We keep spares for an older single-wafer plasma etcher that is still in daily production. We need a new focus ring, the wearing ring that lies round the wafer chuck, so that the wafer's edge etches like its middle and the electrode is shielded.

1. Quantity and price: 600 a year, in lots of some tens, at no more than €500 each.
2. Wafer: 200 mm across and 0.725 mm thick. The robot sets it within 0.2 mm of the chuck's axis.
3. Chuck: aluminium, 195.7 mm in diameter at 20 °C, running at 20 to 70 °C. The ring rests on a flat shoulder 9.275 mm below the chuck's top. There is nothing to fasten it to.
4. Surroundings: cover the shoulder out to 326 mm diameter. Stay 0.5 mm clear of a shield with an inside diameter of 332 mm.
5. The ring's top must be level with the wafer's top within 0.1 mm.
6. Any wall round the wafer's edge must be 0.3 to 1.5 mm larger in diameter than the wafer, at every height.
7. Plasma must have no straight path to the chuck's side. Stay at least 0.2 mm below the wafer's underside.
8. Capacitance between electrode and plasma through the ring: 250 pF at most, so that the power goes through the wafer.
9. Environment: vacuum down to 0.00001 mbar; fluorocarbon, oxygen and argon plasma; ring at 20 to 200 °C, with up to 100 K difference within it. What wears off must leave as gas. Deposits must cling and not flake onto wafers.
10. Service: changed by hand in clean gloves, without tools, once the shield is out. Mass 1.5 kg at most. It must not jam when lifted by one side off a chuck at 70 °C. It is cleaned in dilute hydrofluoric acid, up to 5 minutes at a time.

# The design

The etcher fixes much of this ring before I start. The shoulder is 9.275 mm below the chuck's top and the wafer adds 0.725 mm, so a ring level with the wafer is 10 mm thick. What remains open is the material, the shape beside the wafer and the fit on the chuck.

There is hardly any mechanical load. The ring stands wholly in vacuum, so no pressure acts across it, and its weight is enough to keep it down. The real cases are heat, a chuck that grows, a person lifting one side, and plasma eating the top.

I take the material first, because capacitance and mass both depend on it. The annulus will have a face of about 0.055 m². With fused quartz (dielectric constant 3.8), 8.85 pF/m × 3.8 × 0.0553 m² / 0.010 m gives 186 pF. Alumina, at about 9.8, gives about 480 pF and would weigh over 2 kg. Its wear products also do not leave as gas. Silicon does leave as gas, but its constant of 11.7 puts it further over the limit, and it needs a silicon blank more than 330 mm across, which a €500 ring cannot carry. Quartz glass it is.

Heat suits quartz too. If a 100 K difference were fully restrained in the ring's plane, the stress would be 72,000 MPa × 0.55 × 10⁻⁶ × 100 / (1 − 0.17) = 4.8 MPa. I work to 6.8 MPa for this glass in tension.

**The last two millimetres beside the wafer**

The wafer overhangs the chuck by (200 − 195.7) / 2 = 2.15 mm a side. I see three ways to end the ring there.

A plain ring with a 201 mm bore gives a level top, but leaves an open slot 2.65 mm wide beside the chuck. Only 2.15 mm of it is roofed by the wafer, so plasma can look down it. A plain ring that passes wholly under the wafer covers the slot, but its top is then at least 0.9 mm too low, and the ions arrive slanted at the wafer's edge. The third way is a shallow pocket: the main face is level with the wafer and a ledge runs in under the overhang. That serves both needs in one piece, save at the wafer's notch when ring and wafer are shifted apart.

The pocket is 1.0 mm deep, so its floor is 9.0 mm above the seat and 0.275 mm under the wafer. A depth of 0.9 mm would leave 0.175 mm, under the limit. The ledge reaches 1.95 mm under the wafer's edge.

The pocket is 201 mm in diameter, +0.1/0. That leaves 0.5 mm a side, from which the ring's own float and the robot's error must come. The wafer's edge should face an upright wall, so the pocket's rim is broken by only 0.1 mm. Its mouth is then 201.2 mm, or 201.3 mm at the top of the tolerance, which leaves 0.1 mm a side to wear away before the rule's limit of 201.5 mm. A 0.2 mm break would open it to 201.5 mm when new, with nothing left for wear. The lip of the ledge, away from the wafer's edge, gets 0.2 mm.

The corner between floor and wall has a 0.25 mm radius, so that no crack starts there. At nominal depth it ends at 9.25 mm, below the wafer's underside, so a wafer pushed against the wall does not ride up on it.

**A glass bore on a chuck that grows**

From 20 to 70 °C the aluminium chuck grows by 23 × 10⁻⁶ × 195.7 × 50 = 0.225 mm in diameter. The quartz hardly moves. A close fit made cold would therefore burst the ring, while a loose one would use up the robot's room. I make the bore 196.1 mm, 0/−0.05. Cold, the ring floats by up to 0.2 mm, which leaves 0.5 − 0.2 = 0.3 mm for the robot. At 70 °C the tightest bore still has 0.125 mm of play on the diameter.

Lifting by one side is harder than it looks. The ring pivots on the far edge of the shoulder, 163 mm from the axis, and its bore leans across the chuck. The play needed peaks at about h² / (4 × 163), where h is the height from the lowest tight edge of the bore to the chuck's top. A straight bore with a small chamfer has h = 9.0 mm and needs 0.12 mm, which is all there is. So I widen the lowest 5 mm of the bore by 0.25 mm a side toward the seat. Now h is 4.3 mm and the need drops to 0.03 mm. A land 3.8 mm high remains to centre the ring.

A 0.3 mm chamfer at the foot opens the bore to 197.2 mm, which helps it find the chuck on the way down.

**The rim**

The shield allows 332 − 2 × 0.5 − 2 × 0.2 = 330.6 mm once float is counted. I take 330 mm. Both edges of the rim get 0.3 mm chamfers, because they are handled and set down, and sharp glass edges chip.

The underside is one flat plane. I leave out pins, holes, inserts and coatings: gravity and the bore already locate the ring, and pins or inserts would add crevices for gas or acid to hide in. A separate inner wear ring would save glass at each change, but it adds a joint facing the plasma and a second set of close fits.

**From plate to matt ring**

At 600 a year in small lots, tooling for hot forming does not pay, and hot-formed glass would still need grinding to reach these fits. Fusing a thin upper ring onto a lower one to make the pocket adds a furnace and an anneal. I have the ring cut cold from annealed plate 11 mm thick, as a blank of 330.5 × 195.6 mm. That leaves 0.5 mm to remove from each face and about 0.25 mm from bore and rim.

Both faces are diamond-ground parallel. Pocket, bore, rim and chamfers then follow about one axis, which keeps the pocket true to the bore. Every feature is round and open to a wheel. About 0.05 mm is left for lapping with loose abrasive, which removes the cracked layer and leaves an even matt surface for deposits to cling to. A short acid etch, a pure-water rinse, drying and clean bagging finish it. I ask for 0.05 mm flatness and parallelism.

There are no bought parts and no assembly. To fit the ring, the chamber is cooled and vented, the shoulder wiped, and the ring lowered level over the chuck, pocket up, until it seats without force. Gap and height are checked all round, and a wafer transfer is tried.

**Check against the brief**

The model that follows leaves the path at the wafer's notch open, and its pocket is slightly too shallow. Release waits for a deeper pocket and the buyer's answer to point 7.

1. Price: not costed. One piece, plate stock, no hot work and no form tooling serve it, but only a glass shop's quote can show the €500, and it is needed before release.
2. Robot error of 0.2 mm: met. There is 0.3 mm with the ring fully to one side and a wafer of nominal size.
3. Fit on the chuck, 20 to 70 °C: met, with 0.125 mm of play left on the diameter at worst.
4. Cover and shield: met. Shifted by 0.2 mm, the rim still passes the shoulder by 1.8 mm and clears the shield by 0.8 mm.
5. Level top: met when new at nominal size, 10.0 mm against 10.0 mm; missed once more than 0.1 mm has worn off. Each ring is to be measured.
6. Wall round the wafer: met when new, 1.0 to 1.3 mm over the wafer beside its edge and 0.5 mm at the foot of the corner radius. The mouth, at most 201.1 + 2 × 0.1 = 201.3 mm, leaves 0.1 mm a side to wear away; missed once more than that has gone. With so small a break the edge chips more easily; whether it survives handling and cleaning must be tried before release.
7. Straight path: met along the wafer's round edge, as the ledge still reaches 1.55 mm under it with ring and wafer shifted apart; missed at the wafer's notch in that pose, as the notch takes about 1 mm of that cover and a slanting path then clears the lip. The bore can shrink by only 0.125 − 0.03 = about 0.1 mm before it jams on a hot chuck, too little to close that path, so I ask the buyer: may it stay open at the notch in that pose? Underside gap: 0.275 mm over the flat floor at nominal pocket depth, or 0.225 mm after the parallelism error; missed with ring and wafer pushed together, as the wafer's edge then stands 0.15 mm over the corner radius, which rises 0.05 mm there and leaves 0.175 mm of the 0.2 mm required. The pocket must be at least 0.025 mm deeper.
8. Capacitance: met, about 190 pF against 250 pF at most.
9. Vacuum and heat: met by bare quartz without blind holes, at about 5 MPa against 6.8 MPa. Wear leaving as gas: met by the material, whose silicon leaves as silicon tetrafluoride. Clinging of deposits: to be tested.
10. Mass: met, 551 cm³ × 2.2 g/cm³ = 1.21 kg against 1.5 kg. Jamming: met by calculation, 0.03 mm needed against 0.125 mm; to be tried by hand. Change without tools: met, as nothing fastens the ring. Handling stress is small: held at two opposite points of the rim, half the weight bends the two sections there by 6 N × 86 mm / 2,230 mm³ = 0.23 MPa. Repeated acid cleaning: to be tested, with bore and pocket measured afterwards.

Besides the notch and the pocket's depth, three weak spots remain. The tightest bore closes on the chuck at just under 98 °C, so the etcher must cut its power if cooling fails, and the real chuck should be measured before the first lot. The top wears, and the level with it; to keep to the brief, the ring must be changed at 0.1 mm loss beside the wafer, and the hours to reach that are to be tested. The acid etch needs a proper wet bench, to be arranged before release.

design.py (build123d, millimetres) builds the pieces and their assembly, and ends with product, the parts list, where each made piece names the folder of its shop programs. Its other words: bodies: what moves as one, the first standing still; order: each copy with the way it comes from, and how far; part_of: the larger machine; yearly: how many are made in a year; spec: the ratings, loads, sizes and flows of such a product.

FILE: design.py
"""Quartz focus ring that lies round the electrostatic chuck of a 200 mm plasma etcher."""
from build123d import *


OUTER_D = 330
THICKNESS = 10
CHUCK_D = 195.7  # the etcher's aluminium wafer chuck 200, cooled to 70 C or less
BORE_PLAY = 0.4  # 0/-0.05, cold; the chuck has room to grow up to 97 C
LEAD_HEIGHT = 5  # the bore widens to the seat, so that a tilted ring does not wedge
LEAD_FLARE = 0.25  # a side
POCKET_D = 201  # +0.1/0; wafer pocket 200: 0.3 to 1.5 over the wafer, up to its mouth
POCKET_DEPTH = 1  # a 0.725 wafer on a chuck 9.275 high lies flush, 0.275 over the ledge
POCKET_FILLET = 0.25  # the grinding wheel's corner, so that no crack starts there
MOUTH_BREAK = 0.1  # on the pocket's rim, so that the wafer's edge faces an upright wall, with 0.1 a side to wear
LIP_BREAK = 0.2  # on the ledge's inner edge
CHAMFER = 0.3  # on the edges that are handled and set down, against chipping

BORE_D = CHUCK_D + BORE_PLAY
LEDGE_Z = THICKNESS - POCKET_DEPTH


def make_focus_ring():
    with BuildPart() as ring:
        # The underside is one flat seat on the electrode's shoulder
        with BuildSketch():
            Circle(OUTER_D / 2)
            Circle(BORE_D / 2, mode=Mode.SUBTRACT)
        extrude(amount=THICKNESS)

        # The lead-in leaves a short land, which centres the ring on the chuck
        with Locations((0, 0, LEAD_HEIGHT / 2)):
            Cone(BORE_D / 2 + LEAD_FLARE, BORE_D / 2, LEAD_HEIGHT, mode=Mode.SUBTRACT)

        # The pocket's floor is the ledge under the wafer's overhang
        with BuildSketch(Plane.XY.offset(THICKNESS)):
            Circle(POCKET_D / 2)
        extrude(amount=-POCKET_DEPTH, mode=Mode.SUBTRACT)

        seat, ledge, top = ring.faces().filter_by(Plane.XY).sort_by(Axis.Z)
        lip, corner = ledge.edges().sort_by(SortBy.RADIUS)
        mouth, rim = top.edges().sort_by(SortBy.RADIUS)
        fillet(corner, POCKET_FILLET)
        chamfer(lip, LIP_BREAK)
        chamfer(mouth, MOUTH_BREAK)
        chamfer([*seat.edges(), rim], CHAMFER)
    return ring.part


if __name__ == "__main__":
    focus_ring = make_focus_ring()
    assembly = Compound(children=[
        Location((0, 0, 0)) * focus_ring,  # Focus ring-1
    ])

product = {
    "name": "Quartz focus ring, 200 mm",
    "yearly": 600,
    "part_of": "plasma etcher",
    "pieces": {
        # Colourless quartz, which looks grey through its matt faces
        "Focus ring": {"folder": "focus_ring", "material": "quartz glass", "finish": "frosted grey glass"},
    },
    "bodies": {"ring": ["Focus ring-1"]},
    # In the etcher it is lowered over the chuck and kept by its weight; here it lies alone
    "order": [{"put": ["Focus ring-1"]}],
    "spec": {
        "size": [OUTER_D, OUTER_D, THICKNESS],
        "grams": 1210,
        "wafer": 200,
        "mates": [["Focus ring-1", "wafer pocket 200", [0, 0, LEDGE_Z], [0, 0, 1]],
                  # The etcher's own seat, which has no standard
                  ["Focus ring-1", f"electrode shoulder seat, bore {BORE_D:g}", [0, 0, 0], [0, 0, -1]]],
        "vacuum": ["Focus ring-1"],
        "mbar": 1e-5,  # base pressure, the same on all faces; etching runs at 0.01 to 0.3 mbar
        "wetted": ["Focus ring-1"],  # by gas and plasma, which slowly wear it away
        "meets": ["CF4 plasma", "CHF3 plasma", "C4F8 plasma", "O2 plasma", "Ar plasma"],
        "range_c": [20, 200],  # of the ring itself
    },
}
